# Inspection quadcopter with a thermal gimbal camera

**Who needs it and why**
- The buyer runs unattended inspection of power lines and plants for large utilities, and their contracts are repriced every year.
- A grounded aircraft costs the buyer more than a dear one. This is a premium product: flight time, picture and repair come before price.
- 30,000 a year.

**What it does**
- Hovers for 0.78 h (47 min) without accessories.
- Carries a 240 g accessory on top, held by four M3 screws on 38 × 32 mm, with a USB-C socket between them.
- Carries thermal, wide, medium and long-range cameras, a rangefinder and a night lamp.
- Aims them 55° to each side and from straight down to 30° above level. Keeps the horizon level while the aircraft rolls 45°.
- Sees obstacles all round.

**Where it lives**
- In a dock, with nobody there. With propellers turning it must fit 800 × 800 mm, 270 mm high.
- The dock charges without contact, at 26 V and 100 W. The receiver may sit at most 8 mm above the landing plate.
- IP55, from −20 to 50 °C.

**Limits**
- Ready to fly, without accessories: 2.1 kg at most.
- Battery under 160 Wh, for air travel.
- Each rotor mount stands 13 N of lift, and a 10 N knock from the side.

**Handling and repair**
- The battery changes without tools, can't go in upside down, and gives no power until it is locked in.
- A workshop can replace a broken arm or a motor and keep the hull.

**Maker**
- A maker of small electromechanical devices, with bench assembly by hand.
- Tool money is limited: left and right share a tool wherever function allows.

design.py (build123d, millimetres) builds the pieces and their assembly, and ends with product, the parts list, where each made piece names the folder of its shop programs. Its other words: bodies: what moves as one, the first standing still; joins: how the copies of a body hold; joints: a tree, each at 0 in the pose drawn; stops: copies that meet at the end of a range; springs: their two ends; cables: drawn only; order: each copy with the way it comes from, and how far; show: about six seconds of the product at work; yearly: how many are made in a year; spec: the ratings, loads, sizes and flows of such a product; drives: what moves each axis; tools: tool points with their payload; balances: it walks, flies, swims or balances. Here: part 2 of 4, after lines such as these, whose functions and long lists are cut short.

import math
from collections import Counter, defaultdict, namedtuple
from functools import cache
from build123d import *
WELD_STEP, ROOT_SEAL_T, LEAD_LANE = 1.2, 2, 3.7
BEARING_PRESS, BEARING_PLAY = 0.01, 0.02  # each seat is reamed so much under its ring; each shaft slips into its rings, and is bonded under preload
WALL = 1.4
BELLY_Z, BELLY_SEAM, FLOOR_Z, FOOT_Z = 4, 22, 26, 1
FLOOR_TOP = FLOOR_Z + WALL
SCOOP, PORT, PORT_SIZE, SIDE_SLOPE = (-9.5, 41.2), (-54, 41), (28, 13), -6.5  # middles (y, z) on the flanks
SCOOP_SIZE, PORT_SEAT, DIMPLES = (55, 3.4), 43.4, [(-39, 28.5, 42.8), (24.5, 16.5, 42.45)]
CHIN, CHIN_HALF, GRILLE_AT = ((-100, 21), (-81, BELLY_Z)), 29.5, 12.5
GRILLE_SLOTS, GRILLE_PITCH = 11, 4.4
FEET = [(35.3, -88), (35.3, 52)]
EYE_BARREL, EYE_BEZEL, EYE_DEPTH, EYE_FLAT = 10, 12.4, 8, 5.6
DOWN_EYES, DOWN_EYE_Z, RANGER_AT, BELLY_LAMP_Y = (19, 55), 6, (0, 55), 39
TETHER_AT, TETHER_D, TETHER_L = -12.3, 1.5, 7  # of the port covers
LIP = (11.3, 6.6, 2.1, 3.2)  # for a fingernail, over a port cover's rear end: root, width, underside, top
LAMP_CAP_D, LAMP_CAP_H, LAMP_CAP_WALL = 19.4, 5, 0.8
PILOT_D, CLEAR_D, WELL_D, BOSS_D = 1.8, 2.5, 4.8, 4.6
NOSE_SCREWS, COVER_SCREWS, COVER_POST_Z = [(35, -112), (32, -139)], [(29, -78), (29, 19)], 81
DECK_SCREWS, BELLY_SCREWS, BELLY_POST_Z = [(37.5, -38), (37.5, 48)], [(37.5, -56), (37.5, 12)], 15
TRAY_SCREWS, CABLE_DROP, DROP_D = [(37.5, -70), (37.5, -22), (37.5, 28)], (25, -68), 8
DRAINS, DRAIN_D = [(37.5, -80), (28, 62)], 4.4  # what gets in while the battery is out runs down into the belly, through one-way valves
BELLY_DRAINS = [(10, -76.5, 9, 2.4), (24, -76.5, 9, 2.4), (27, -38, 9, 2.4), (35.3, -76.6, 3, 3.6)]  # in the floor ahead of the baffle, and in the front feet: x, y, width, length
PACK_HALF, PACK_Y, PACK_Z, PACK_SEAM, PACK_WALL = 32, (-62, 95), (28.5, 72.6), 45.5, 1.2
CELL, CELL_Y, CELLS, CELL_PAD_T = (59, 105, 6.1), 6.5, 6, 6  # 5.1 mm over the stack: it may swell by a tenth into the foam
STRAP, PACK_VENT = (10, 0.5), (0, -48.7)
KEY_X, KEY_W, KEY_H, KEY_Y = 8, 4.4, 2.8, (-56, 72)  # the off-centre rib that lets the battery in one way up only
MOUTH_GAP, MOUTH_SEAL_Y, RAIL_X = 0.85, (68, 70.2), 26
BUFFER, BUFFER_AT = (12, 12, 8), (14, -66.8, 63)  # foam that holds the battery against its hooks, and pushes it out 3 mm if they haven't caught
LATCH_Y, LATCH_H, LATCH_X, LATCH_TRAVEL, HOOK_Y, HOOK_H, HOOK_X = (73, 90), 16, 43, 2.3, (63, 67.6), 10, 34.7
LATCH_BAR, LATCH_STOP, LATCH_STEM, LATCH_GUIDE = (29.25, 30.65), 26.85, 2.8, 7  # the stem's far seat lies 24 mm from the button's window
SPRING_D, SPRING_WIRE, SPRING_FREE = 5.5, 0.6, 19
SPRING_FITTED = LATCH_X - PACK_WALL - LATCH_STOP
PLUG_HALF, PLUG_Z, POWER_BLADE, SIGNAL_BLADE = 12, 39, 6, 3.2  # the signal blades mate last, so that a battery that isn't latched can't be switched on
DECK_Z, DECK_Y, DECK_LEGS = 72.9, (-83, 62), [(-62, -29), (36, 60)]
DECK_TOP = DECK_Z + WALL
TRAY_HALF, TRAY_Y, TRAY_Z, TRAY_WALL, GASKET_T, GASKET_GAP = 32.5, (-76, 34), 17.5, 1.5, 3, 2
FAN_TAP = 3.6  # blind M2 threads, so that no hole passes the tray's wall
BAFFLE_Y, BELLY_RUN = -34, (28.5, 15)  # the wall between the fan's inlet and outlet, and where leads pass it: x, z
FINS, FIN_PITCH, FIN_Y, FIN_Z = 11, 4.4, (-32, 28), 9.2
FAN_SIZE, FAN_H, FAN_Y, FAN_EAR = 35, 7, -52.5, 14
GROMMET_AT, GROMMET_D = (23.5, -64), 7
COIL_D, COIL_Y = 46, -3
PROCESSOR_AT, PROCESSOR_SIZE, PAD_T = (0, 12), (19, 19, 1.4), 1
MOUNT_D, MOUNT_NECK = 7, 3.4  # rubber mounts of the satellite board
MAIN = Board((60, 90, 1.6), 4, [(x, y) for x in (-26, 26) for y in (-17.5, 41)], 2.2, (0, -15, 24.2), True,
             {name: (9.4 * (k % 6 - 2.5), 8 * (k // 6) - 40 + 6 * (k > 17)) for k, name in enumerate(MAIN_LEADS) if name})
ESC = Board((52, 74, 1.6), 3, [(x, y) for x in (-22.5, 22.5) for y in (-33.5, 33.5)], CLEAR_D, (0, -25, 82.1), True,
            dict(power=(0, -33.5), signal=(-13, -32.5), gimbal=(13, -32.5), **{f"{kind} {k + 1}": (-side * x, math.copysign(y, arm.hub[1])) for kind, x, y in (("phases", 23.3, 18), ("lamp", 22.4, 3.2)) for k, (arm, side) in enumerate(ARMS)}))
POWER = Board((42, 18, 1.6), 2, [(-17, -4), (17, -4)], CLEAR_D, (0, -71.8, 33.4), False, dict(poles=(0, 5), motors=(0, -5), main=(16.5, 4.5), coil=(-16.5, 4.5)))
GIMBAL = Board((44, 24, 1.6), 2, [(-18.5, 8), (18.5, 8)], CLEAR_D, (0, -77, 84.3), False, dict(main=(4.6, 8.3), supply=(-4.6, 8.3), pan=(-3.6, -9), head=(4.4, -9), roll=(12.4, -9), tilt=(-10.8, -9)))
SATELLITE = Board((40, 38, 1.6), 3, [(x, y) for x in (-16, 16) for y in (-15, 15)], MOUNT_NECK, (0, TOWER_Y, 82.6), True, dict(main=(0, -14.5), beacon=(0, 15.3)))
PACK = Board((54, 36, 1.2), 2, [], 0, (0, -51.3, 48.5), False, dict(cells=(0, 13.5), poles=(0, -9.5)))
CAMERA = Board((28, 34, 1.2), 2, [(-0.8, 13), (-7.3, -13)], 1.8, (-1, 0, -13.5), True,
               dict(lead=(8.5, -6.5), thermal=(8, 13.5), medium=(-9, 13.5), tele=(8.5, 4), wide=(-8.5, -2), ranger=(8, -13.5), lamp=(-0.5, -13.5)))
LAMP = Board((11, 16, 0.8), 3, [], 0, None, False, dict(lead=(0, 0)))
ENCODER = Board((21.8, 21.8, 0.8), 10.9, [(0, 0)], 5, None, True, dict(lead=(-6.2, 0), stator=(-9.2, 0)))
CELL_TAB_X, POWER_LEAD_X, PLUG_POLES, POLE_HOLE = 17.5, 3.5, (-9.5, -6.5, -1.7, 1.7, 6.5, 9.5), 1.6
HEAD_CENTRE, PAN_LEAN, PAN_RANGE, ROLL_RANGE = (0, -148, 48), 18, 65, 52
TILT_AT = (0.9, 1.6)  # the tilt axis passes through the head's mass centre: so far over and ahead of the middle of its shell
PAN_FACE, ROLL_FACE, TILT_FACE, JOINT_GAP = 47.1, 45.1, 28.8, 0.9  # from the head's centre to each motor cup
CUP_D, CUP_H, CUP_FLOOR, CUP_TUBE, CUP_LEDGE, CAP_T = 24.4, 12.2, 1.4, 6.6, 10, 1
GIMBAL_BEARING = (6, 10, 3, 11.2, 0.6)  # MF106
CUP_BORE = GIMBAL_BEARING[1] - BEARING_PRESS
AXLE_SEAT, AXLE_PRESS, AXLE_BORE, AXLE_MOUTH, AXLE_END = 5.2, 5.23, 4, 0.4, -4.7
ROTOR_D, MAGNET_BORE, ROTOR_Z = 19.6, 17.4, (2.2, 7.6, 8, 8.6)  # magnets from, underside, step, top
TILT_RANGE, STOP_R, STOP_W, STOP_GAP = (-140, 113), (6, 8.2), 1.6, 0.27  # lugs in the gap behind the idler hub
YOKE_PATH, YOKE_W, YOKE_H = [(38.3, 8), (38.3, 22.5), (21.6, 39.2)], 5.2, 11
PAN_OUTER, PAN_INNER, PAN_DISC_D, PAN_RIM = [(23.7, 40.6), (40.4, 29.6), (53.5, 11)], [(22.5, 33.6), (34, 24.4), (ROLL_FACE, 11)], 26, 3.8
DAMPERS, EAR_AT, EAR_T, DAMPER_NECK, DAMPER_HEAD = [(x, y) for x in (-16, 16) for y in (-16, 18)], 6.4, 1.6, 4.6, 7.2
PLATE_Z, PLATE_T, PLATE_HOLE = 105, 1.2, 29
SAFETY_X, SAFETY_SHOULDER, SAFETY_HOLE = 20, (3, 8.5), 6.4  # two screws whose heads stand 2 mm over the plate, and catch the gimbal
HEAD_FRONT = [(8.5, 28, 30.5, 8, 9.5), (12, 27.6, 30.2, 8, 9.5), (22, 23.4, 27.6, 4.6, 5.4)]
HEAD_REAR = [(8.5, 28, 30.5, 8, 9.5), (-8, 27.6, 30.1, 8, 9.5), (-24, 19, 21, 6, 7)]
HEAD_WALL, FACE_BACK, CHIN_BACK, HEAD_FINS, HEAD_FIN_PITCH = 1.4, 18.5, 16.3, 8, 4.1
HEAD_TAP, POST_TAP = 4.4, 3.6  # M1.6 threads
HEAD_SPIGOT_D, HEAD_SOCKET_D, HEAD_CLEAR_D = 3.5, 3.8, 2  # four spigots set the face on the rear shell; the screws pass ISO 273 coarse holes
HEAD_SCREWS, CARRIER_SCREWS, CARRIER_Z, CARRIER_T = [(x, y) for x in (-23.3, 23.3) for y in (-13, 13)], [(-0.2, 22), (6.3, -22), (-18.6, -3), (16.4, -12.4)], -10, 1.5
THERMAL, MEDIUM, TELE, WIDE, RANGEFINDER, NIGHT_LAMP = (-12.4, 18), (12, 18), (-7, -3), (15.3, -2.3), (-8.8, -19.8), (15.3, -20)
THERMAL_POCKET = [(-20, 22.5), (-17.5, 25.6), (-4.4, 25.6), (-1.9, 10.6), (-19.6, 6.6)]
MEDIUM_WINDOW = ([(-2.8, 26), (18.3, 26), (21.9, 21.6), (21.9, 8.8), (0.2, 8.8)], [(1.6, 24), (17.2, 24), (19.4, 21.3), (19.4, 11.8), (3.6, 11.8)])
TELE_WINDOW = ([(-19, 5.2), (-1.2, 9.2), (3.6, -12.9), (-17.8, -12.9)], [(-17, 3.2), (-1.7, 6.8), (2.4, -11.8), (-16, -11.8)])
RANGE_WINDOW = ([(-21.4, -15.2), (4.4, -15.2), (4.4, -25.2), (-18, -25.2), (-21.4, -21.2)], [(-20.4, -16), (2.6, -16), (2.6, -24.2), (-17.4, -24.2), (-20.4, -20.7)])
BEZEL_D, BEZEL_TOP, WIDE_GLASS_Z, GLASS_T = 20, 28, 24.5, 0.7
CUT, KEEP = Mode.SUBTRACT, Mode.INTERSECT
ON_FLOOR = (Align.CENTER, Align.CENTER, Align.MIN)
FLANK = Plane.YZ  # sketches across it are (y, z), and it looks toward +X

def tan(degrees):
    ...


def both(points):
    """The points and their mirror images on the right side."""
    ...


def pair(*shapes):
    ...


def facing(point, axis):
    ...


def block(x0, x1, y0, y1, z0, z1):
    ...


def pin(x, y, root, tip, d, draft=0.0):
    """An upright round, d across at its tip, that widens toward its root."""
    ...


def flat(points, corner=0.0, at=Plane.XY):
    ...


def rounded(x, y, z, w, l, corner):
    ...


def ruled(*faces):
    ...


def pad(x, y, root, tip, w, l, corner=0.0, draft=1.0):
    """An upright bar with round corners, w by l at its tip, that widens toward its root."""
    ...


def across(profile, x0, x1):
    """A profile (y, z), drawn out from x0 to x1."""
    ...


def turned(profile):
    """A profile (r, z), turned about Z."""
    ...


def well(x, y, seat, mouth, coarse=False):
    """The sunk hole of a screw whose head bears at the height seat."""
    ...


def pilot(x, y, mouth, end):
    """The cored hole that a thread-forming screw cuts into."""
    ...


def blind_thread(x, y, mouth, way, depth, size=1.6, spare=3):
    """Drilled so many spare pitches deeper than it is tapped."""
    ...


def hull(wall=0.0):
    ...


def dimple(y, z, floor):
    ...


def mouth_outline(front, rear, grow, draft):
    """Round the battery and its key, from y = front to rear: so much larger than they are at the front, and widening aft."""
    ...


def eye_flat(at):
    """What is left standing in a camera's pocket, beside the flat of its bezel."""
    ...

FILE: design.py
def chin_plane():
    """On the slope under the gimbal bay, at the grille's middle: Z looks out, Y up the slope."""
    (y0, z0), (y1, z1) = CHIN
    return Location(Plane((0, y0 + (y1 - y0) * (z0 - GRILLE_AT) / (z0 - z1), GRILLE_AT), x_dir=(1, 0, 0), z_dir=(0, z1 - z0, y0 - y1)))


def chin(wall=0.0):
    """The wedge that is missing between the front feet."""
    with BuildPart() as wedge:
        add(chin_plane() * block(-50, 50, -24, 20, -wall, 40))
        add(pad(0, -100, -5, 40, 2 * (CHIN_HALF + wall) - 0.6, 80, draft=1.3) if not wall else pad(0, -100, -5, 40, 2 * (CHIN_HALF + wall) - 0.6, 84, draft=1.3), mode=KEEP)
    return wedge.part


def foot(x, y, wall=0.0):
    reach = 14 if y < 0 else -14  # the inner end runs out into the belly
    return ruled(rounded(x, y, FOOT_Z + wall, 12 - 2 * wall, 22 - 2 * wall, 4.4 - wall), rounded(x - math.copysign(1.2, x), y + reach / 2, 11, 16 - 2 * wall, 38.6 - 2 * wall, 5.6 - wall))


def belly_body(wall=0.0):
    with BuildPart() as body:
        add(hull(wall))
        add(block(-60, 60, -120, 90, -5, BELLY_SEAM + wall), mode=KEEP)
        add([foot(x, y, wall) for x, y in both(FEET)])
        add(chin(wall), mode=CUT)
    return body.part


def grille_window():
    return Solid.extrude(chin_plane() * rounded(0, 0, 0.5, GRILLE_SLOTS * GRILLE_PITCH + 1, 12, 1.5), (0, 0, 3.2))


def baffle():
    """Parts the fan's inlet from its outlet, so that it draws at the grille and blows out behind the fins."""
    run_x, run_z = BELLY_RUN
    gaps = [pad(0, BAFFLE_Y, 30, TRAY_Z - 0.3, 2 * TRAY_HALF + 0.8, 5), pad(0, BAFFLE_Y, 30, TRAY_Z - FAN_H + 0.7, FAN_SIZE - 6, 5), *pair(pad(run_x, BAFFLE_Y, 30, run_z - 2.1, 6, 5))]
    return pad(0, BAFFLE_Y, 0, BELLY_SEAM + 2, 100, WALL + 0.1, 0, 0.55).cut(*gaps)


def down_eyes():
    """Sunk into the belly, so that their glass stays 3.7 mm off the ground."""
    return [Location(Plane((x, y, DOWN_EYE_Z), x_dir=(x, 0, 0), z_dir=(0, 0, -1))) for x, y in both([DOWN_EYES])]


def make_belly_cover():
    """The lower shell with its four feet."""
    inside = BELLY_Z + WALL
    with BuildPart() as room:
        add(belly_body(WALL))
        add([pin(x, y, 0, BELLY_POST_Z + 1, WELL_D + 3.4, 0.6) for x, y in both(BELLY_SCREWS)] + pair(pad(DIMPLES[1][2], DIMPLES[1][0], 2, BELLY_SEAM + 2, 2.2, 7, 0.5, 0.6)) + [baffle()]
            + [pin(x, y, 0, DOWN_EYE_Z + WALL, EYE_BEZEL + 3, 1) for x, y in both([DOWN_EYES])], mode=CUT)
    with BuildPart() as belly:
        add(belly_body())
        add(room.part, mode=CUT)
        add(pair(pad(38, BAFFLE_Y, BELLY_SEAM - 0.5, FLOOR_Z - 0.4, 6, WALL, 0, 0.55)))
        add(Pos(0, COIL_Y) * turned([(COIL_D / 2 + 0.2, inside - 0.5), (COIL_D / 2 + 1.3, inside - 0.5), (COIL_D / 2 + 1.2, inside + 1.2), (COIL_D / 2 + 0.3, inside + 1.2)]))
        add([cut for x, y in both(BELLY_SCREWS) for cut in (*well(x, y, BELLY_POST_Z - WALL, 0), pin(x, y, BELLY_POST_Z + 2, BELLY_POST_Z, BOSS_D, 5))], mode=CUT)
        through = (BELLY_Z - 1, inside + 1)
        add([grille_window(), *pair(dimple(*DIMPLES[1])), pin(0, BELLY_LAMP_Y, *through, 13.2), pad(*RANGER_AT, *through, 18.2, 8.2, 2, 0)]
            + [at * cut for at in down_eyes() for cut in (pin(0, 0, 1, -2 * WALL, EYE_BARREL + 0.1), pin(0, 0, 3, 0, EYE_BEZEL + 0.2, 8).cut(eye_flat(Location())))]
            + [pad(x, y, 0, inside + 1, w, l, 1, 0.6) for x, y, w, l in both(BELLY_DRAINS)]
            + [pad(x, y, *through, 2.2, 11, 1, 0) for x, y in both([(11.5 + 4.2 * k, 29) for k in range(4)])], mode=CUT)
    return belly.part


def make_grille():
    """Lies behind the chin's window."""
    with BuildPart() as grille:
        with BuildSketch():
            RectangleRounded(GRILLE_SLOTS * GRILLE_PITCH + 5, 17.5, 1.5)
            with Locations((0, 1.25)), GridLocations(GRILLE_PITCH, 0, GRILLE_SLOTS, 1):
                RectangleRounded(2.2, 10, 0.9, mode=CUT)
        extrude(amount=-1.2)
    return grille.part


def make_foot_pad():
    with BuildPart() as foot_pad:
        with BuildSketch():
            RectangleRounded(9, 19, 3.5)
        extrude(amount=FOOT_Z)
    return foot_pad.part


def make_port_cover():
    """A soft plug, 0.1 a side larger than the port's mouth, with a lip for a fingernail. It hangs on a barbed tail that slides in the wall."""
    r, (root, width, low, high), end = TETHER_D / 2, LIP, PORT_SIZE[0] / 2 + 1.6
    with BuildPart() as cover:
        add(pad(0, 0, 0, 1.5, PORT_SIZE[0] - 0.6, PORT_SIZE[1] - 0.6, 2.2, 11))
        lip = flat([(root - 2.3, 1), (root - 1.8, high), (end - 0.3, high), (end, low + 0.2), (root, low), (root, 1)], at=Plane.XZ.offset(width / 2))
        add([Solid.extrude(lip, (0, width, 0)), pad(-1, 0, 0.5, -0.9, 17.3, 8.3, 2.1)])
        add(Pos(TETHER_AT, 0) * turned([(0, 0.5), (r, 0.5), (r, 1.6 - TETHER_L), (r + 0.4, 1.6 - TETHER_L), (r - 0.2, -TETHER_L), (0, -TETHER_L)]))
        add(pad(-1, 0, -1.2, 0, 14.4, 5.4, 1), mode=CUT)
    return cover.part


def make_lamp_lens():
    """The round lens of the belly lamp and of the beacon; the flange's face lies at z = 0."""
    with BuildPart() as lens:
        with BuildSketch(Plane.XZ):
            Polygon((0, 3.8), (5.2, 3.8), (6.4, 2.8), (6.5, 0), (8.4, 0), (8.4, -1.2), (5.3, -1.2), (5.2, 2.2), (4.7, 2.6), (0, 2.6), align=None)
        revolve(axis=Axis.Z)
    return lens.part


def make_lamp_cap():
    """Keeps the wet cooling air off the belly lamp's board, and grips its lead."""
    r, roof = LAMP_CAP_D / 2, LAMP_CAP_H - LAMP_CAP_WALL
    with BuildPart() as cap:
        with BuildSketch(Plane.XZ):
            Polygon((r, 0), (r - 0.1, LAMP_CAP_H - 0.5), (r - 0.6, LAMP_CAP_H), (0.5, LAMP_CAP_H), (0.5, roof), (r - LAMP_CAP_WALL - 0.1, roof), (r - LAMP_CAP_WALL, 0), align=None)
        revolve(axis=Axis.Z)
    return cap.part


def board_holes(board):
    return [(board.at[0] + x, board.at[1] + y) for x, y in board.holes]


def tunnel(wall=0.0):
    low, high, top = PACK_HALF + 0.36 + wall, PACK_HALF - 0.08 + wall, DECK_Z + wall
    bottom = FLOOR_TOP - (not wall)
    profile = [(-low, bottom), (low, bottom), (high, top), (-high, top)]
    return Solid.extrude(flat(profile, at=Plane.XZ.offset(-DECK_Y[0] + (not wall))), (0, DECK_Y[1] - DECK_Y[0] + 2 * (not wall), 0))


def deck_windows():
    """What is missing of the tunnel's sides, ahead of its legs and between them."""
    (front, front_end), (rear, _) = DECK_LEGS
    profiles = [[(front - 0.6, FLOOR_TOP - 1), (front - 1.2, DECK_Z), (DECK_Y[0] - 1, DECK_Z), (DECK_Y[0] - 1, FLOOR_TOP - 1)],
                [(front_end, FLOOR_TOP - 1), (front_end + 8, 56), (rear - 8, 56), (rear, FLOOR_TOP - 1)]]
    return [across(profile, -40, 40) for profile in profiles]


def key_channel(wall=0.0):
    """The way of the battery's key in the tunnel's roof; with wall, its outside."""
    start, end = KEY_Y[0] - 1 - wall, DECK_Y[1] + 3
    channel = pad(KEY_X, (start + end) / 2, DECK_Z - 0.5 + wall, DECK_Z + KEY_H + wall, KEY_W + 0.8 + 2 * wall, end - start, 0.5 + wall)
    return channel & block(-40, 40, *DECK_Y, 0, 100) if wall else channel


def make_buffer():
    with BuildPart() as buffer:
        with BuildSketch():
            RectangleRounded(*BUFFER[:2], 1.5)
        extrude(amount=BUFFER[2])
    return buffer.part


def make_deck():
    """The battery tunnel, with the posts of the upper boards and of the top cover."""
    esc_z = ESC.at[2] - ESC.size[2]
    posts = [(x, y, esc_z) for x, y in board_holes(ESC)] + [(x, y, GIMBAL.at[2]) for x, y in board_holes(GIMBAL)] + [(x, y, COVER_POST_Z) for x, y in both(COVER_SCREWS)]
    x, y, z = BUFFER_AT
    with BuildPart() as deck:
        add(tunnel(WALL))
        add(tunnel(), mode=CUT)
        with BuildSketch(Plane.XY.offset(DECK_Z)):
            with Locations((0, sum(DECK_Y) / 2)):
                Rectangle(2 * PACK_HALF - 1, DECK_Y[1] - DECK_Y[0])
        extrude(amount=WALL)
        add(deck_windows(), mode=CUT)
        add([pad(x - math.copysign(0.5, x), y, FLOOR_TOP, FLOOR_TOP + WALL, 7.6, 9, 1, 0) for x, y in both(DECK_SCREWS)]
            + [pin(x, y, DECK_TOP - 0.5, z, BOSS_D, 0.7) for x, y, z in posts]
            + [pad(x, 40, DECK_TOP - 0.5, DECK_TOP + 2.5, 1, 40, 0.4) for x in (-25, 25)] + [key_channel(WALL)]
            + pair(pad(x, y - 0.7, DECK_Z + 0.5, z - 6.5, BUFFER[0], 1.25, 0, 0.55),  # the buffer's seat, and its gussets
                   *(ruled(rounded(x + k, y - 5.5, DECK_Z + 0.5, 1.3, 10, 0), rounded(x + k, y - 1.2, z - 6, 1, 1.4, 0)) for k in (-4, 4))))
        add(key_channel(), mode=CUT)
        add([pin(x, y, FLOOR_TOP - 1, FLOOR_TOP + 2, CLEAR_D) for x, y in both(DECK_SCREWS)]
            + [pilot(x, y, z + 0.1, DECK_TOP - 0.4) for x, y, z in posts]
            + pair(pad(*CABLE_DROP, DECK_TOP + 0.1, DECK_Z - 0.1, DROP_D, DROP_D + 1, 2)) + [pad(0, -63.5, DECK_TOP + 0.1, DECK_Z - 0.1, 14, 8, 2)], mode=CUT)
        add([pin(x, y, DECK_TOP - 0.5, DECK_TOP + 3, 2, 1) for x, y in board_holes(SATELLITE)])
    return deck.part


def make_board_mount():
    """A rubber grommet that floats the satellite board on a peg of the deck."""
    low, high, r = SATELLITE.at[2] - SATELLITE.size[2] - DECK_TOP, SATELLITE.at[2] - DECK_TOP, MOUNT_NECK / 2
    with BuildPart() as mount:
        with BuildSketch(Plane.XZ):
            Polygon((0.95, 0), (MOUNT_D / 2 - 0.6, 0), (MOUNT_D / 2 - 0.8, low), (r, low), (r, high), (r + 0.7, high), (r + 0.7, high + 0.5), (r - 0.3, high + 1.5), (0.8, high + 1.5), align=None)
        revolve(axis=Axis.Z)
    return mount.part


# ---------------------------------------------------------------- cooling
def tray_outline(z, grow):
    return rounded(0, sum(TRAY_Y) / 2, z, 2 * (TRAY_HALF + grow), TRAY_Y[1] - TRAY_Y[0] + 2 * grow, 5 + grow)


def fan_screws():
    return [(x, FAN_Y - FAN_EAR) for x in (-FAN_EAR, FAN_EAR)]


def make_heat_sink(cast=False):
    """A finned tray that goes over the main board once its leads are plugged in, and shuts it in against the frame's floor."""
    rim, floor, board = FLOOR_Z - GASKET_GAP, TRAY_Z + TRAY_WALL, MAIN.at[2] - MAIN.size[2]
    with BuildPart() as tray:
        add([ruled(tray_outline(TRAY_Z, -0.2), tray_outline(rim - TRAY_WALL, 0)), ruled(tray_outline(rim - TRAY_WALL, 1.9), tray_outline(rim, 2))])
        add([pad(x - math.copysign(1.2, x), y, rim, rim - TRAY_WALL, 7.8, 6.4, 2.6, 2) for x, y in both(TRAY_SCREWS)] + [pin(x, y, rim - 0.5, FLOOR_Z, 5, 3) for x, y in both(TRAY_SCREWS)])
        add(ruled(tray_outline(floor, -TRAY_WALL - 0.3), tray_outline(rim + 0.1, -TRAY_WALL + 0.1)), mode=CUT)
        add([pad((k - (FINS - 1) / 2) * FIN_PITCH, sum(FIN_Y) / 2, TRAY_Z + 0.2, FIN_Z, 1.1, FIN_Y[1] - FIN_Y[0], 0.5, 2.5) for k in range(FINS)])
        add([pin(x, y, floor - 0.2, TRAY_Z + FAN_TAP + 2.2, 4.4, 4) for x, y in fan_screws()])
        add(pad(PROCESSOR_AT[0], MAIN.at[1] + PROCESSOR_AT[1], floor - 0.2, board - PROCESSOR_SIZE[2] - 0.8 * PAD_T, *PROCESSOR_SIZE[:2], 1.5, 10))
        add([pin(x, y, TRAY_Z - 1, floor + 1, GROMMET_D - 0.1, 3) for x, y in both([GROMMET_AT])], mode=CUT)
        if not cast:
            add([blind_thread(x, y, TRAY_Z, 1, FAN_TAP, 2, 2) for x, y in fan_screws()]
                + [pin(x, y, rim - 3, FLOOR_Z + 1, CLEAR_D) for x, y in both(TRAY_SCREWS)], mode=CUT)
    return tray.part


def make_tray_gasket():
    with BuildPart() as gasket:
        with BuildSketch():
            add(tray_outline(0, 2))
            add(tray_outline(0, -TRAY_WALL), mode=CUT)
        extrude(amount=GASKET_T)
    return gasket.part


def make_controller_heat_sink(cast=False):
    """Its fins run across, between the side slots of the two flanks; its feet stand at z = 0."""
    w, l, _ = ESC.size
    base = 0.8 * PAD_T
    with BuildPart() as sink:
        add([pad(0, 0, base, base + 1.6, w - 14, l - 2, 2, 2), *(pad(0, y, base, base + 1.6, w - 1, 6.6, 3, 2) for y in (ESC.holes[0][1], ESC.holes[1][1]))])
        add([pin(x, y, base + 0.2, 0, 5.2, 3) for x, y in ESC.holes])
        add([pad(0, 4.6 * k, base + 1.4, 9, w - 17, 1.1, 0.5, 2.5) for k in range(-6, 7)])
        add(pad(*ESC.sockets["power"], -1, 3, 4 * POWER_LEAD_X + 2, 8.4, 1.5, 2), mode=CUT)  # clear of the battery leads
        if not cast:
            with Locations(*ESC.holes):
                Cylinder(CLEAR_D / 2, 10, mode=CUT)
    return sink.part


def sheet_pad(w, l, t):
    with BuildPart() as sheet:
        with BuildSketch():
            RectangleRounded(w, l, 1.5)
        extrude(amount=t)
    return sheet.part


def make_processor_pad():
    return sheet_pad(*PROCESSOR_SIZE[:2], PAD_T)


def make_controller_pad():
    return sheet_pad(ESC.size[0] - 16, ESC.size[1] - 16, PAD_T)


def make_sensor_pad():
    return sheet_pad(16, 13, 2)


def make_cell_pad():
    """Soft microcellular foam, which gives to a fifth of its thickness."""
    return sheet_pad(CELL[0] - 6, CELL[1] - 10, CELL_PAD_T)


# ---------------------------------------------------------------- battery
def latch_notches(way):
    """Half of the windows for buttons and hooks: way is 1 in the lid and -1 in the tray."""
    return pair(*(pad(PACK_HALF, sum(span) / 2, PACK_SEAM - way, PACK_SEAM + way * (height / 2 + 0.1), 3, span[1] - span[0] + 0.3) for span, height in ((LATCH_Y, LATCH_H), (HOOK_Y, HOOK_H))))


def socket_notch():
    return pad(0, PACK_Y[0], PACK_SEAM + 1, PLUG_Z - 5, 2 * PLUG_HALF + 0.2, 3.6)


def weld_steps(play=0.0):
    """The tongues of the shear weld along the tray's long walls; with play, their rebates in the lid."""
    return pair(block(PACK_HALF - PACK_WALL + 0.02 - 5 * play, PACK_HALF - PACK_WALL / 2, PACK_Y[0] + 4 - play, CELL_Y + CELL[1] / 2 - 1 + play, PACK_SEAM - 0.3, PACK_SEAM + WELD_STEP + play))


def pack_key(wall=0.0):
    return pad(KEY_X, sum(KEY_Y) / 2, PACK_Z[1] - 0.6 - wall, PACK_Z[1] + KEY_H - wall, KEY_W - 0.1 - 2 * wall, KEY_Y[1] - KEY_Y[0] - 2 * wall, 0.5)

def pack_half(end):
    """The lower or upper half of the case, whose floor or roof lies at the height end."""
    way, y, length = math.copysign(1, end - PACK_SEAM), sum(PACK_Y) / 2, PACK_Y[1] - PACK_Y[0]
    inside, lean = end - way * PACK_WALL, abs(end - PACK_SEAM) * tan(0.8)
    button, hook = sum(LATCH_Y) / 2, sum(HOOK_Y) / 2
    with BuildPart() as room:
        add(pad(0, y, PACK_SEAM - way * 0.1, inside, 2 * (PACK_HALF - lean - PACK_WALL), length - 2 * (lean + PACK_WALL), 1.6, 0.8))
        fillet(room.faces().sort_by(Axis.Z)[-(way > 0)].edges(), 1)
        if way > 0:
            add(pack_key(PACK_WALL))
        guide = PACK_SEAM + way * (LATCH_H / 2 + 0.2)
        add(pad(0, CELL_Y + CELL[1] / 2 + 0.9, end + way * KEY_H, PACK_SEAM, 2 * PACK_HALF, 1.2, 0, 0.6), mode=CUT)  # shuts the cells off from the latches' wet room
        add(pair(pad(LATCH_STOP - 0.6, button - 3, end, PACK_SEAM, 1.2, 22, 0, 0.6),  # the latch's stop, and the spring's seat
                 pad(LATCH_GUIDE, button, end, PACK_SEAM, 1.2, 11, 0, 0.6),  # the far seat of its stem
                 *(pad((LATCH_STOP - 0.6 + LATCH_GUIDE) / 2, button + offset, end, PACK_SEAM, LATCH_STOP - 0.6 - LATCH_GUIDE, 1.1, 0, 0.6) for offset in (-4.8, 4.8)),  # the gussets between them
                 *(pad(29.1, y, end, guide, 5.6, 1.2, 0, 0.6) for y in (hook + 4.5, LATCH_Y[1] - 2)),  # the latch's guides
                 pad(27.5, PACK.at[1] + 0.8, end, PACK_SEAM, 8.8, 1.2, 0, 0.6)), mode=CUT)  # behind the board
    with BuildPart() as case:
        add(pad(0, y, PACK_SEAM, end, 2 * (PACK_HALF - lean), length - 2 * lean, 2.8, 0.8))
        fillet(case.faces().sort_by(Axis.Z)[-(way > 0)].edges(), 2.2)
        if way > 0:
            add(pack_key())
        add(room.part, mode=CUT)
        seats = [facing((x, button, PACK_SEAM), (1, 0, 0)) * pin(0, 0, -2, 1, d) for x, d in ((LATCH_STOP, LATCH_STEM + 0.7), (LATCH_GUIDE, LATCH_STEM + 0.25))]
        add(latch_notches(way) + pair(*seats), mode=CUT)
    return case.part


def make_battery_tray():
    with BuildPart() as tray:
        add([pack_half(PACK_Z[0]), *weld_steps()])
        add([socket_notch(), pin(*PACK_VENT, PACK_Z[0] - 1, PACK_Z[0] + 2, 2)], mode=CUT)
    return tray.part


def make_battery_lid():
    with BuildPart() as battery_lid:
        add(pack_half(PACK_Z[1]))
        add(weld_steps(0.1), mode=CUT)
    return battery_lid.part


def mouth_seal():
    """A bead of closed-cell foam, laid round the battery, which wedges into the frame's mouth with a few newtons and keeps out rain."""
    low, high = PACK_Z
    half = [(PACK_HALF - abs(z - PACK_SEAM) * tan(0.8), z) for z in (low, PACK_SEAM, high)]
    section = flat(half + [(-x, z) for x, z in half[::-1]], at=Plane.XZ.offset(-MOUTH_SEAL_Y[1] - 1))
    with BuildPart() as seal:
        add(mouth_outline(*MOUTH_SEAL_Y, MOUTH_GAP + 0.3, 5))
        add([Solid.extrude(section.fillet_2d(2.2, [v for v in section.vertices() if abs(v.Z - PACK_SEAM) > 1]), (0, -5, 0)), pack_key()], mode=CUT)
    return seal.part


def finger_tab(side):
    return pad(LATCH_Y[0] + 6.5, -side * (LATCH_H / 2 + 3.9), LATCH_X - 4.4, LATCH_X - 0.6, 6, 10.2, 2)


def latch(side):
    """Button, bar and hook of the left side: Z looks outward, X runs aft, Y is up, and the seam lies at y = 0."""
    inner, outer = LATCH_BAR
    button, length = sum(LATCH_Y) / 2, LATCH_Y[1] - LATCH_Y[0]
    with BuildPart() as slider:
        add(pad((HOOK_Y[0] + LATCH_Y[1]) / 2, 0, inner, outer, LATCH_Y[1] - HOOK_Y[0] + 3.2, LATCH_H, 1, 0))
        add(pad(button, 0, outer - 0.2, LATCH_X, length - 0.45, LATCH_H - 0.45, 3))
        add(Solid.extrude(flat([(HOOK_Y[0], outer - 0.2), (HOOK_Y[0], PACK_HALF - 0.2), (HOOK_Y[1] - 0.6, HOOK_X), (HOOK_Y[1] - 0.03, HOOK_X), (HOOK_Y[1], outer - 0.2)], at=Plane.XZ.offset(HOOK_H / 2)), (0, HOOK_H, 0)))
        add([finger_tab(side), pad(LATCH_Y[0] + 6.5, -side * (LATCH_H / 2 - 0.5), LATCH_X - 4.3, inner, 6.1, 1.04, 0, 0.6)])
        add([pad(button + k * 3, 0, LATCH_X - 0.2, LATCH_X + 0.5, 1, 10, 0.4, 15) for k in range(-1, 2)])
        add(pad(button, 0, inner - 1, LATCH_X - PACK_WALL, length - 3, LATCH_H - 3, 1.8), mode=CUT)
        add(pin(button, 0, LATCH_X - 0.8, LATCH_GUIDE - 2, LATCH_STEM, 0.5))  # carries the spring, and slides in its two seats
    return slider.part


def make_left_latch():
    return latch(1)


def make_right_latch():
    return latch(-1)


def make_latch_spring():
    with BuildPart() as spring:
        Cylinder(SPRING_D / 2, SPRING_FITTED, align=ON_FLOOR)
        Hole(SPRING_D / 2 - SPRING_WIRE)
    return spring.part


# ---------------------------------------------------------------- gimbal: origin at the head's centre, where its three axes meet
# Each motor has a frame of its own: Z runs out of its cup, whose outer floor is z = 0, and +Y is the way of its cable notch.
PAN = Rot(-PAN_LEAN, 0, 0)
PAN_MOTOR = PAN * Pos(0, 0, PAN_FACE)
ROLL_MOTOR = Location(Plane((0, ROLL_FACE, 0), x_dir=(-1, 0, 0), z_dir=(0, 1, 0)))
TILT_MOTOR = Location(Plane((TILT_FACE, 0, 0), x_dir=(0, 0, -1), z_dir=(1, 0, 0)))
IDLER = Location(Plane((-TILT_FACE, 0, 0), x_dir=(0, 0, 1), z_dir=(-1, 0, 0)))
EARS = Pos(0, 0, EAR_AT) * Rot(PAN_LEAN, 0, 0)  # level, in the pan motor's frame


def cup_room(cast):
    """The inside of a motor cup: bearing tube, stator shoulder, board ledge and cable notch."""
    bore = CUP_BORE / 2
    hole = [(bore - 0.55, -0.3), (bore - 0.3, CUP_TUBE)] if cast else [(bore, -0.3), (bore, CUP_TUBE)]
    with BuildPart() as room:
        add(turned([(0, -0.3), *hole, (5.83, CUP_TUBE), (5.97, 1.9), (6.35, 1.9), (6.4, CUP_FLOOR), (10.36, CUP_FLOOR), (10.65, CUP_LEDGE), (10.98, CUP_LEDGE), (11.05, CUP_H + 1), (0, CUP_H + 1)]).rotate(Axis.Z, -90))
        add(pad(0, 12.2, CUP_H + 1, CUP_LEDGE - 0.4, 3.4, 6, 0.8, 3))
    return room.part


def pan_stops():
    """Two lugs that hang beside the pan link's disc; its arm meets them at the ends of the pan."""
    lug = [pad(-7.7, 13.8, EAR_AT, -4.5, 2.4, 3.4, 0.3, 1.5), pad(-7.4, 10.6, EAR_AT, 0.1, 1.8, 5, 0.3, 1.5)]
    return pair(*(Rot(0, 0, PAN_RANGE) * part for part in lug))


def make_gimbal_hanger(cast=False):
    """The cup of the pan motor, with two level ears for the four dampers and two bosses for the safety screws."""
    r, lean, slope = CUP_D / 2, 0.2, tan(1.5)
    shift = -slope * r * tan(PAN_LEAN)
    (_, front), (x, rear) = DAMPERS[0], DAMPERS[-1]
    with BuildSketch() as ears:
        with Locations(*both([(x, (front + rear) / 2)])):
            SlotCenterToCenter(rear - front, 8.6, rotation=90)
        RectangleRounded(2 * SAFETY_X + 7.6, 9, 2)
    with BuildPart() as hanger:
        add(pin(0, shift, CUP_H, 0, 2 * (r + lean - EAR_AT * slope), 1.5))
        add(pin(0, -shift, -1, CUP_H + 1, 2 * (r + lean - (CUP_H + 1 - EAR_AT) * slope), 1.5), mode=KEEP)
        add(Solid.extrude(Pos(0, 0, -EAR_T / 2 / math.cos(math.radians(PAN_LEAN))) * EARS * ears.face(), (0, 0, EAR_T / math.cos(math.radians(PAN_LEAN)))))
        add(pan_stops() + pair(pin(SAFETY_X - 0.2, 0.6, EAR_AT + 2, EAR_AT - 3, 5.4, 2).cut(EARS * block(0, 30, -10, 10, 0, 10))))
        add(cup_room(cast), mode=CUT)
        if not cast:
            add([EARS * pin(x, y, -3, 3, DAMPER_NECK) for x, y in DAMPERS] + [EARS * pin(x, 0, -5, 3, 2) for x in (-SAFETY_X, SAFETY_X)], mode=CUT)  # M2
    return hanger.part


def arc_band(outer, inner):
    """The face between two arcs, each through three points."""
    a, b = (Edge.make_three_point_arc(*[(*p, 0) for p in arc]) for arc in (outer, inner))
    return Face(Wire([a, Edge.make_line(a @ 1, b @ 1), b, Edge.make_line(b @ 0, a @ 0)]))


def wedge_along_y(front, rear):
    """Limits a width: front across at y = 0, rear at y = 60."""
    return Solid.extrude(flat([(-front / 2, 0), (front / 2, 0), (rear / 2, 60), (-rear / 2, 60)]), (0, 0, 50))


def link_tunnel():
    """The cables' way under the pan link's disc and through to its channel. They lie still here, in a wrap of tape that is not drawn"""
    roof = lambda y: (PAN_FACE + AXLE_END - y * math.sin(math.radians(PAN_LEAN))) / math.cos(math.radians(PAN_LEAN))
    return across([(0.1, roof(0.1)), (29.5, roof(29.5)), (29.5, 32.2), (0.1, 30.9)], -3.5, 3.5) & wedge_along_y(5.9, 2.9)


def roll_stop():
    """A wedge over the yoke's disc; the yoke's beam meets its flanks at the ends of the roll."""
    apex, low, high = YOKE_H / 2 / math.cos(math.radians(ROLL_RANGE)) + 0.15, CUP_D / 2 + 0.7, CUP_D / 2 + 3.2
    face = lambda y, grow: flat([(side * ((z - apex) / tan(ROLL_RANGE) + grow), z + way * grow) for side, z, way in ((-1, low, -1), (1, low, -1), (1, high, 1), (-1, high, 1))], at=Plane.XZ.offset(-y))
    return ruled(face(YOKE_PATH[2][1], 0), face(ROLL_FACE + 0.5, 0.17))


def make_pan_link(cast=False):
    """From the disc under the pan motor down to the cup of the roll motor, with a cable channel along its back."""
    top, r = PAN_FACE - JOINT_GAP, PAN_DISC_D / 2
    with BuildPart() as arm:
        add(across(arc_band(PAN_OUTER, PAN_INNER), -8, 8))
        add(wedge_along_y(14.2, 11), mode=KEEP)
    with BuildPart() as channel:
        add(across(arc_band([(29, 44.2), (46, 35.5), (56, 12.6)], [(29, 32.15), (38.3, 23.6), (46.5, 13.2)]), -8, 8))
        add(wedge_along_y(4, 8), mode=KEEP)
    with BuildPart() as link:
        add(PAN * turned([(0, top - 5.2), (r - 5, top - 5.2), (r, top - PAN_RIM), (r, top - 0.2), (4.5, top), (0, top)]).rotate(Axis.Z, -90))
        add([arm.part, ROLL_MOTOR * pin(0, 0, 0, CUP_H, CUP_D - 0.1, 1.2), roll_stop()])
        add([ROLL_MOTOR * cup_room(cast), channel.part, link_tunnel()], mode=CUT)
        if not cast:
            add(PAN * pin(0, 0, top - 6, top + 1, AXLE_SEAT), mode=CUT)
    return link.part


def link_cover_arc(lift):
    back = Edge.make_three_point_arc(*[(*p, 0) for p in PAN_OUTER])
    return [tuple(back.arc_center + (back @ t - back.arc_center).normalized() * (back.radius + lift))[:2] for t in (0.1, 0.45, 0.8)]


def make_pan_link_cover():
    """Shuts the pan link's cable channel."""
    with BuildPart() as cover:
        add(across(arc_band(link_cover_arc(1), link_cover_arc(0.03)), -5.2, 5.2))
    return cover.part


def yoke_plan(width, start, z=0.0):
    """The yoke's arms seen from above, so wide, from y = start backward."""
    _, (x, knee), (corner, y) = YOKE_PATH
    sides = []
    for w in (-width / 2, width / 2):
        half = [(x + w, start, z), (x + w, knee + w * tan(22.5), z), (corner + w * tan(22.5), y + w, z)]
        sides.append(half + [(-a, b, z) for a, b, _ in half[::-1]])
    plan = Face(Wire.make_polygon(sides[0] + sides[1][::-1]))
    for w, side in zip((-width / 2, width / 2), sides):
        plan = plan.fillet_2d(9 + w, [v for v in plan.vertices() if any((Vector(v) - Vector(p)).length < 0.01 for p in side[1:-1])])
    return plan


def yoke_beam(start, z0, width0, z1, width1):
    return ruled(yoke_plan(width0, start, z0), yoke_plan(width1, start, z1))


def hub():
    """The ribbed outside of a tilt hub."""
    r = CUP_D / 2
    ribs = [point for k in range(4) for point in ((r, 3.4 + 1.8 * k), (r - 0.45, 3.75 + 1.8 * k), (r - 0.45, 3.95 + 1.8 * k), (r, 4.3 + 1.8 * k))]
    return turned([(0, 0), (5.7, 0), (5.9, 0.2), (r - 0.3, 0.4), (r, 0.7), *ribs, (r, CUP_H), (0, CUP_H)]).rotate(Axis.Z, 70)


def hub_room(cast):
    """The inside of a tilt hub, with a deeper notch toward the yoke's channel."""
    return cup_room(cast).fuse(pad(0, 12.8, CUP_H + 1, CUP_LEDGE - 1.2, 2.6, 3.6, 0.8, 3))


def make_yoke(cast=False):
    """Two hubs and the beam behind the head, with a cable channel open underneath."""
    start, face, slope = YOKE_PATH[0][1], -JOINT_GAP, YOKE_H / 2 * tan(2)
    with BuildPart() as yoke:
        half = yoke_beam(start, 0, YOKE_W, YOKE_H / 2, YOKE_W - 2 * slope)
        add([half, half.mirror(Plane.XY)])
        add([TILT_MOTOR * hub(), IDLER * hub(), ROLL_MOTOR * turned([(0, face - 3.3), (CUP_D / 2 - 0.4, face - 2.9), (CUP_D / 2, face - 2.4), (CUP_D / 2, face - 0.3), (4, face), (0, face)]).rotate(Axis.Z, 70)])
        add(IDLER * block(-STOP_W / 2, STOP_W / 2, *STOP_R, HEAD_REAR[0][1] + STOP_GAP - TILT_FACE, 0.6))  # the tilt stop
        add([TILT_MOTOR * hub_room(cast), IDLER * hub_room(cast), yoke_beam(14, -YOKE_H / 2 - 0.1, 2.6, 1.7, 2.1)], mode=CUT)
        if not cast:
            add(ROLL_MOTOR * pin(0, 0, 0, -10, AXLE_SEAT), mode=CUT)
    return yoke.part


def make_yoke_cover():
    """Shuts the yoke's cable channel."""
    with BuildPart() as cover:
        extrude(yoke_plan(YOKE_W - 1.8, 14), 1, dir=(0, 0, -1))
    return cover.part


def axle_profile(disc):
    """From the pressed end, over the shoulder that stops the press on the link, up the bearing seat to the top; with or without the disc that carries the magnet ring: r, z."""
    press, run, land = AXLE_PRESS / 2, (GIMBAL_BEARING[0] - BEARING_PLAY) / 2, CUP_TUBE + GIMBAL_BEARING[4]
    (_, under, step, top), pilot_r = ROTOR_Z, MAGNET_BORE / 2 - 0.02
    head = [(run, land), (3.6, land), (3.6, under), (pilot_r, under), (pilot_r, step), (ROTOR_D / 2, step), (ROTOR_D / 2, top)] if disc else [(run, top)]
    return [(press - 0.2, AXLE_END), (press, AXLE_END + 0.4), (press, -JOINT_GAP), (run, -JOINT_GAP), *head]


def hollow_axle(disc):
    top, bore = ROTOR_Z[-1], AXLE_BORE / 2
    with BuildPart() as axle:
        with BuildSketch(Plane.XZ):
            Polygon((bore, AXLE_END), *axle_profile(disc), (bore + AXLE_MOUTH, top), (bore, top - AXLE_MOUTH), align=None)
        revolve(axis=Axis.Z)
    return axle.part


def make_gimbal_rotor():
    return hollow_axle(disc=True)


def make_idler_axle():
    return hollow_axle(disc=False)


def make_motor_cap():
    """Shuts a cup and holds the angle sensor board down; the cup's rim lies at z = 0."""
    r, depth = CUP_D / 2 - 0.1, CUP_H - CUP_LEDGE - ENCODER.size[2]
    with BuildPart() as cap:
        with BuildSketch(Plane.XZ):
            Polygon((0, 0), (9.95, 0), (10, -depth), (10.9, -depth), (10.98, 0), (r, 0), (r - 0.05, 0.6), (r - 0.45, CAP_T), (0, CAP_T), align=None)
        revolve(axis=Axis.Z)
        add(block(-2, 2, 9, 11.7, -2, 0), mode=CUT)
    return cap.part


def make_damper_plate():
    """Clamped between frame and top cover; its origin lies over the middle of the hanger's ears."""
    y0 = damper_centre().Y
    (x1, y1), (x2, y2) = [(x, y - y0) for x, y in NOSE_SCREWS]
    half = [(21, y1 + 4.3), (x1 + 3.2, y1 + 3.4), (x1 + 3.2, y1 - 3.4), (26.5, y1 - 7), (26.5, y2 + 5), (x2 + 3.2, y2 + 3.4), (x2 + 3.2, y2 - 3.4), (20, -21)]
    with BuildPart() as plate:
        with BuildSketch():
            add(flat([(-x, y) for x, y in half] + half[::-1], 2))
            with Locations((0, 1)):
                Circle(PLATE_HOLE / 2, mode=CUT)
            with Locations(*DAMPERS):
                Circle(DAMPER_NECK / 2, mode=CUT)
            with Locations(*both([(SAFETY_X, 0)])):
                Circle(SAFETY_HOLE / 2, mode=CUT)
            with Locations(*both([(x1, y1), (x2, y2)])):
                Circle(CLEAR_D / 2, mode=CUT)
        extrude(amount=PLATE_T)
    return plate.part


def damper_centre():
    return (Pos(HEAD_CENTRE) * PAN_MOTOR * EARS).position


def make_damper():
    """A bored ball of silicone, 30 Shore A, with a head at each end; the gimbal floats on four at about 27 Hz. z = 0 is the middle of the hanger's ear."""
    neck, head, ear, plate = DAMPER_NECK / 2, DAMPER_HEAD / 2, EAR_T / 2, PLATE_Z - damper_centre().Z
    middle, top = (ear + plate) / 2, plate + PLATE_T
    with BuildPart() as damper:
        with BuildSketch(Plane.XZ):
            with BuildLine():
                Polyline((3.2, ear), (neck, ear), (neck, -ear), (head, -ear), (head, -ear - 0.8), (2.2, -ear - 1.9), (1.2, -ear - 1.9), (1.3, middle),
                         (1.2, top + 1.9), (2.2, top + 1.9), (head, top + 0.8), (head, top), (neck, top), (neck, plate), (3.2, plate))
                ThreePointArc((3.2, plate), (4, middle), (3.2, ear))
            make_face()
        revolve(axis=Axis.Z)
    return damper.part


# ---------------------------------------------------------------- camera head: Z is the line of sight, Y is up
def head_section(z, w, h, cut_w, cut_h, wall=0.0):
    w, h, cut_w, cut_h = w - wall, h - wall, cut_w - 0.55 * wall, cut_h - 0.6 * wall
    half = [(w - cut_w, -h), (w, cut_h - h), (w, h - cut_h), (w - cut_w, h)]
    return flat(half + [(-x, y) for x, y in half[::-1]], 3 - wall, Plane.XY.offset(z))


def head_between(sections, z):
    """The section at z on the slope that ends a shell."""
    a, b = sections[-2:]
    return [u + (v - u) * (z - a[0]) / (b[0] - a[0]) for u, v in zip(a, b)]


def funnel(window, top, bottom):
    return ruled(flat(window[0], 1.3, Plane.XY.offset(top)), flat(window[1], 1, Plane.XY.offset(bottom)))


def grown(points, by):
    """A convex outline, so much larger all round."""
    return Face(flat(points).outer_wire().offset_2d(by))


def head_posts():
    return [(x, y, CARRIER_Z) for x, y in CARRIER_SCREWS]


def standoffs():
    """Where the camera board hangs on the carrier."""
    return [(CAMERA.at[0] - x, CAMERA.at[1] + y) for x, y in CAMERA.holes]


def make_head_front(cast=False):
    """The face with its six windows, sloping chin and lens bezel."""
    seam, face = HEAD_FRONT[0][0], HEAD_FRONT[-1][0]
    with BuildPart() as room:
        add(ruled(head_section(seam - 0.1, *HEAD_FRONT[0][1:], HEAD_WALL), head_section(11.7, *HEAD_FRONT[1][1:], HEAD_WALL + 0.1), head_section(*head_between(HEAD_FRONT, FACE_BACK), HEAD_WALL + 0.1)))
        add([across([(-14.3, CHIN_BACK), (-14.1, face), (-35, face), (-35, CHIN_BACK)], -30, 30), *(pad(x + math.copysign(1.9, x), y, face, seam, 8.2, 4.4, 2.1, 2) for x, y in HEAD_SCREWS)], mode=CUT)
    with BuildPart() as front:
        add(ruled(*(head_section(*s) for s in HEAD_FRONT)))
        add(across([(-13.6, face), (-13.6, face + 1), (-33, face + 1), (-33, face - 5.2)], -30, 30), mode=CUT)
        hood = [(-22.6, -14), (5.6, -14), (5.6, -26.4), (-18.6, -26.4), (-22.6, -21.7)]
        add([pin(*WIDE, 14.5, BEZEL_TOP, BEZEL_D - 0.3, 1.5), ruled(flat(hood, 2.3, Plane.XY.offset(face - 0.3)), flat([(x * 1.01, y + (y + 20) * 0.04) for x, y in hood], 2.3, Plane.XY.offset(17)))])
        add(room.part, mode=CUT)
        add([pin(x, y, seam + 0.2, seam - 0.8, HEAD_SPIGOT_D, 3) for x, y in HEAD_SCREWS])
        pocket = (THERMAL_POCKET, [(THERMAL[0] + (x - THERMAL[0]) * 0.93, THERMAL[1] + (y - THERMAL[1]) * 0.93) for x, y in THERMAL_POCKET])
        add([funnel(pocket, face + 0.05, FACE_BACK + 1.2), pin(*THERMAL, FACE_BACK + 1.3, FACE_BACK - 0.1, 12.8, 4), funnel(MEDIUM_WINDOW, face + 0.05, FACE_BACK - 0.05),
             funnel(TELE_WINDOW, face + 0.05, FACE_BACK - 0.05), funnel(RANGE_WINDOW, face, CHIN_BACK - 0.05), pin(*NIGHT_LAMP, face, CHIN_BACK - 0.1, 8.4, 17),
             Pos(*WIDE) * turned([(0, FACE_BACK - 0.1), (7, FACE_BACK - 0.1), (6.7, WIDE_GLASS_Z), (5.7, WIDE_GLASS_Z), (5.8, WIDE_GLASS_Z + 1), (8.2, BEZEL_TOP + 0.1), (0, BEZEL_TOP + 0.1)])], mode=CUT)
        if not cast:
            add([blind_thread(x, y, seam - 0.8, 1, HEAD_TAP) for x, y in HEAD_SCREWS], mode=CUT)
    return front.part


def tilt_stop():
    """The lug on the head's right side that meets the yoke's at both ends of the tilt."""
    seam, half, beside = HEAD_REAR[0][0] - TILT_AT[1], HEAD_REAR[0][1], STOP_W / 2 + 0.03
    low, high = ([(r * math.sin(a) + math.copysign(beside, a) * math.cos(a), abs(beside * math.sin(a)) - r * math.cos(a)) for r in STOP_R] for a in map(math.radians, TILT_RANGE))
    return Pos(0, *TILT_AT) * across([(low[1][0] - 0.02, seam), *low[::-1], (0, STOP_R[0]), (3, STOP_R[0] - 0.7), *high, (high[1][0] + 0.1, seam)], STOP_GAP - TILT_FACE - 0.2, 1 - half)


def make_head_rear(cast=False):
    """The finned back, with the seats of both axles and four posts for the optics."""
    seam, back, seat = HEAD_REAR[0][0], HEAD_REAR[-1][0], TILT_FACE + AXLE_END
    posts = head_posts()
    with BuildPart() as room:
        add(ruled(head_section(seam + 0.1, *HEAD_REAR[0][1:], HEAD_WALL), head_section(-7.6, *HEAD_REAR[1][1:], HEAD_WALL + 0.1), head_section(*head_between(HEAD_REAR, back + HEAD_WALL), HEAD_WALL + 0.25)))
        add([pad(x + math.copysign(1.6, x), y, back, seam, 8.8, 5.6, 2.7, 1.5) for x, y in HEAD_SCREWS] + [pin(x, y, back, z, 3.8, 2) for x, y, z in posts] + pair(pad(seat + 3.2, TILT_AT[0], back, TILT_AT[1] + 4.6, 6, 8.4, 1, 1.5)), mode=CUT)
    with BuildPart() as rear:
        add([ruled(*(head_section(*s) for s in HEAD_REAR)), tilt_stop()])
        crest = HEAD_REAR[1][2]
        for k in range(HEAD_FINS):
            x = (k - (HEAD_FINS - 1) / 2) * HEAD_FIN_PITCH
            add([ruled(rounded(x, way * (crest + 0.5), seam, 1.3, 2.6, 0), rounded(x, way * (crest + 0.3), -7.9, 0.9, 2.2, 0)) for way in (-1, 1)])
        add(room.part, mode=CUT)
        add([cut for x, y in HEAD_SCREWS for cut in (pin(x, y, back, seam - 2.4, 3.5, 0.9), pin(x, y, seam + 0.1, seam - 0.9, HEAD_SOCKET_D, 3))], mode=CUT)
        if not cast:
            add([pin(x, y, seam - 3, seam, HEAD_CLEAR_D) for x, y in HEAD_SCREWS] + [blind_thread(x, y, z, -1, POST_TAP) for x, y, z in posts] + pair(Location(FLANK) * pin(*TILT_AT, seat - 1, seat + 6, AXLE_SEAT)), mode=CUT)
    return rear.part


TAIL_HOLES = [THERMAL, MEDIUM, TELE, WIDE, RANGEFINDER, (NIGHT_LAMP[0] - 1.3, NIGHT_LAMP[1] + 1)]


def carrier_outline():
    half = [(16, -25.5), (19.6, -21), (19.6, -8.5), (22.4, -6.5), (22.4, 6), (19.6, 8), (19.6, 22.5), (16.5, 26)]
    return half + [(-x, y) for x, y in half[::-1]]


def make_optics_carrier():
    """All six optical units are aligned live and bonded on this plate. Their tails pass its holes, plug first, to the board on its back."""
    with BuildPart() as carrier:
        with BuildSketch():
            add(flat(carrier_outline(), 1.5))
            with Locations(*TAIL_HOLES):
                Circle(5 / 2, mode=CUT)
            with Locations(*CARRIER_SCREWS):
                Circle(1.8 / 2, mode=CUT)
            with Locations(*standoffs()):
                Circle(3 / 2, mode=CUT)
        extrude(amount=CARRIER_T)
    return carrier.part


# ---------------------------------------------------------------- bare circuit boards
def bare_board(board):
    pole_holes = [(x, board.sockets["poles"][1]) for x in PLUG_POLES] if "poles" in board.sockets else []
    with BuildPart() as pcb:
        with BuildSketch():
            RectangleRounded(*board.size[:2], board.corner)
            for holes, d in ((board.holes, board.hole_d), (pole_holes, POLE_HOLE)):
                if holes:
                    with Locations(*holes):
                        Circle(d / 2, mode=CUT)
        extrude(amount=board.size[2])
    return pcb.part


def board_place(board):
    return Pos(board.at) * Rot(0, 180 * board.flipped, 0)


def make_main_board():
    return bare_board(MAIN)


def make_motor_controller():
    return bare_board(ESC)


def make_power_board():
    return bare_board(POWER)


def make_gimbal_board():
    return bare_board(GIMBAL)


def make_satellite_board():
    return bare_board(SATELLITE)


def make_battery_board():
    return bare_board(PACK)


def make_camera_board():
    return bare_board(CAMERA)


def make_lamp_board():
    return bare_board(LAMP)


def make_angle_sensor_board():
    with BuildPart() as pcb:
        Cylinder(ENCODER.corner, ENCODER.size[2], align=ON_FLOOR)
        Hole(ENCODER.hole_d / 2)
    return pcb.part


# ---------------------------------------------------------------- bought parts, modelled simply
def screw(d, length, head_d, head_h, dome=0.0, point=0.0, recess="cross"):
    tip = point or 0.12 * d
    with BuildPart() as screw:
        add(turned([(0, -length), (0.2 if point else d / 2 - tip, -length), (d / 2, tip - length), (d / 2, 0), (head_d / 2, 0), (head_d / 2, head_h - (dome or 0.15)), (head_d / 2 - (dome or 0.15), head_h), (0, head_h)]))
        with BuildSketch(Plane.XY.offset(head_h)):
            if recess == "cross":
                Rectangle(head_d * 0.5, d * 0.22)
                Rectangle(d * 0.22, head_d * 0.5)
            else:
                RegularPolygon(recess / 2, 6, major_radius=False)
        extrude(amount=-0.55 * head_h, mode=CUT)
    return screw.part


def tapping_screw(length):
    return screw(2.2, length, 4.2, 1.83, 0.7, 1.76)


def ring(bore, outside, z0, z1):
    return turned([(bore / 2, z0), (outside / 2, z0), (outside / 2, z1), (bore / 2, z1)])


def shoulder_screw(d, thread, shoulder, head, key):
    with BuildPart() as bolt:
        add([screw(d, shoulder[1] + thread, *head, 0.6, recess=key), pin(0, 0, 0, -shoulder[1], shoulder[0])])
    return bolt.part


def wave_washer(bore, outside, thick, free):
    """Three waves, at its free height; its crests lie at z = 0."""
    turns, swing = [math.radians(15 * k) for k in range(24)], (free - thick) / 2
    rims = [Edge.make_spline([(r * math.cos(a), r * math.sin(a), swing * (math.cos(3 * a) - 1)) for a in turns], periodic=True, parameters=list(range(25))) for r in (bore / 2, outside / 2)]
    return Solid.extrude(Face.make_surface_from_curves(*rims), (0, 0, -thick))


def bearing_rings(size):
    """Inner and outer ring of a flanged bearing whose flange rests on z = 0."""
    bore, outside, width, flange, thick = size
    race = bore / 2 + 0.2 * (outside - bore)
    outer = [(race + 0.05, thick - width), (outside / 2 - 0.15, thick - width), (outside / 2, thick - width + 0.15), (outside / 2, 0), (flange / 2, 0), (flange / 2, thick), (race + 0.05, thick)]
    return ring(bore, 2 * race, thick - width, thick), turned(outer)


def drain_valve():
    """A duckbill, drawn shut; its flange lies under the floor."""
    return fused(pin(0, 0, 0, WALL, DRAIN_D + 0.2), pin(0, 0, 0, -0.6, 6), ruled(rounded(0, 0, -0.5, 3.8, 3.8, 1.6), rounded(0, 0, -3.6, 3.8, 0.8, 0.3)), less=[pin(0, 0, WALL + 1, -0.4, 3)])


def grommet(hole, bore, wall):
    r, lip = hole / 2, hole / 2 + 0.8
    return turned([(bore / 2, -0.8), (lip, -0.8), (lip, 0), (r, 0), (r, wall), (lip, wall), (lip, wall + 0.7), (bore / 2, wall + 0.7)])


def e_clip():
    with BuildPart() as clip:
        add(ring(3.2, 7, 0, 0.6))
        add(Solid.extrude(flat([(0, -1.35), (1, -1.35), (4, -2.2), (4, 2.2), (1, 1.35), (0, 1.35)]), (0, 0, 0.6)), mode=CUT)
    return clip.part


def stator(bore, outside, z0, z1, end_turn):
    """Twelve wound teeth."""
    root, tip = bore / 2 + 0.1 * (outside - bore), outside / 2 - 0.045 * (outside - bore)
    with BuildPart() as stator:
        with BuildSketch(Plane.XY.offset(z0)):
            Circle(outside / 2)
            with PolarLocations(outside / 2, 12, 15):
                Rectangle(2 * (outside / 2 - root) - 0.6, 0.03 * outside, mode=CUT)
            Circle(bore / 2, mode=CUT)
        extrude(amount=z1 - z0)
        with BuildSketch(Plane.XY.offset(z0 - end_turn)):
            with PolarLocations((root + 0.5 + tip) / 2, 12):
                RectangleRounded(tip - root - 0.7, 0.105 * outside, 0.02 * outside)
        extrude(amount=z1 - z0 + 2 * end_turn)
    return stator.part


def magnet_ring(bore, outside, z0, z1):
    """Fourteen magnets in a steel ring."""
    with BuildPart() as magnets:
        add(ring(bore, outside, z0, z1))
        with PolarLocations(bore / 2, 14):
            Box(0.6 * (outside - bore), 0.035 * bore, 3 * z1, mode=CUT)
    return magnets.part


def fused(first, *others, less=()):
    with BuildPart() as unit:
        add([first, *others])
        if less:
            add(list(less), mode=CUT)
    return unit.part


def fisheye():
    with BuildPart() as eye:
        with BuildSketch(Plane.XZ):
            with BuildLine():
                Polyline((0, 2.3), (0, -EYE_DEPTH), (EYE_BARREL / 2, -EYE_DEPTH), (EYE_BARREL / 2, 0), (EYE_BEZEL / 2, 0), (EYE_BEZEL / 2 - 0.4, 0.7), (4.4, 0.8))
                TangentArc((0, 2.3), (4.4, 0.8), tangent=(1, 0))
            make_face()
        revolve(axis=Axis.Z)
        add(block(EYE_FLAT, 10, -10, 10, -1, 2), mode=CUT)
    return eye.part


def optical_unit(w, h, body_top, lens_d, lens_top):
    """Stands on the carrier; heights are the head's."""
    floor = CARRIER_Z + CARRIER_T
    return fused(pad(0, 0, floor, body_top, w, h, 1, 0), pin(0, 0, body_top, lens_top, lens_d), less=[pin(0, 0, lens_top + 1, lens_top - 0.5, 0.7 * lens_d)])


def pane(outline, z):
    return Solid.extrude(Pos(0, 0, z) * grown(outline, 0.6), (0, 0, -GLASS_T))


def usb_socket():
    """USB Type-C receptacle, mouth 8.34 x 2.56, on a flange at z = 0."""
    return fused(pad(0, 0, 0, -1, 19.4, 11, 2, 0), pad(0, 0, 0.7, -6.8, 8.94, 3.2, 1.5, 0), less=[pad(0, 0, 1, -5.5, 8.34, 2.56, 1.2, 0).cut(block(-3.3, 3.3, -0.35, 0.35, -6, -1))])

def blower():
    half, ears = FAN_SIZE / 2, [(x, y - FAN_Y) for x, y in fan_screws()]
    with BuildPart() as fan:
        add(pad(0, 0, 0, -FAN_H, FAN_SIZE, FAN_SIZE, 3, 0))
        add([pin(0, 1.5, -FAN_H - 1, -FAN_H + 1, 22), pin(0, 1.5, -FAN_H + 0.8, -0.8, 28), block(-14, 14, 1.5, half + 1, -FAN_H + 0.8, -0.8), *(pin(x, y, 1, -FAN_H - 1, 2.2) for x, y in ears)], mode=CUT)
        add(pin(0, 1.5, -0.5, -FAN_H + 1, 13))
        with Locations((0, 1.5, -FAN_H / 2)), PolarLocations(9.5, 13):
            Box(7, 0.5, FAN_H - 2.6, rotation=(0, 0, 20))
    return fan.part


def plug_blades():
    """Four long blades for the current and two short ones for the signals, all pointed."""
    section = lambda x, y, less: Plane.XZ.offset(-y) * rounded(x, PLUG_Z, 0, 0.8 - less, 5 - 2 * less, 0)
    tips = [PACK_Y[0] + (POWER_BLADE if abs(x) > 5 else SIGNAL_BLADE) for x in PLUG_POLES]
    return [ruled(section(x, PACK_Y[0] - 1, 0), section(x, tip - 0.7, 0), section(x, tip, 0.5)) for x, tip in zip(PLUG_POLES, tips)]


def socket_slots():
    """Each has a funnel, and leaves its blade 0.3 a side to float between the sprung contacts."""
    section = lambda x, y, more: Plane.XZ.offset(-y) * rounded(x, PLUG_Z, 0, 1.4 + more, 5.6 + more, 0)
    return [ruled(section(x, PACK_Y[0] - 0.1, 1.3), section(x, PACK_Y[0] + 0.8, 0), section(x, PACK_Y[0] + POWER_BLADE + 0.5, 0)) for x in PLUG_POLES]


def cell_strap(x, z):
    """From a cell's end at the height z to its land on the battery board."""
    (w, t), cell, board, land = STRAP, CELL_Y - CELL[1] / 2, PACK.at[1], PACK.at[2] + PACK.sockets["cells"][1]
    middle = (cell + board) / 2
    runs = [(middle, cell, z, z + t), (middle, middle + t, min(z, land), max(z, land) + t), (board, middle + t, land, land + t), (board, board + t, land, land + 3)]
    return fused(*(block(x - w / 2, x + w / 2, *run) for run in runs))
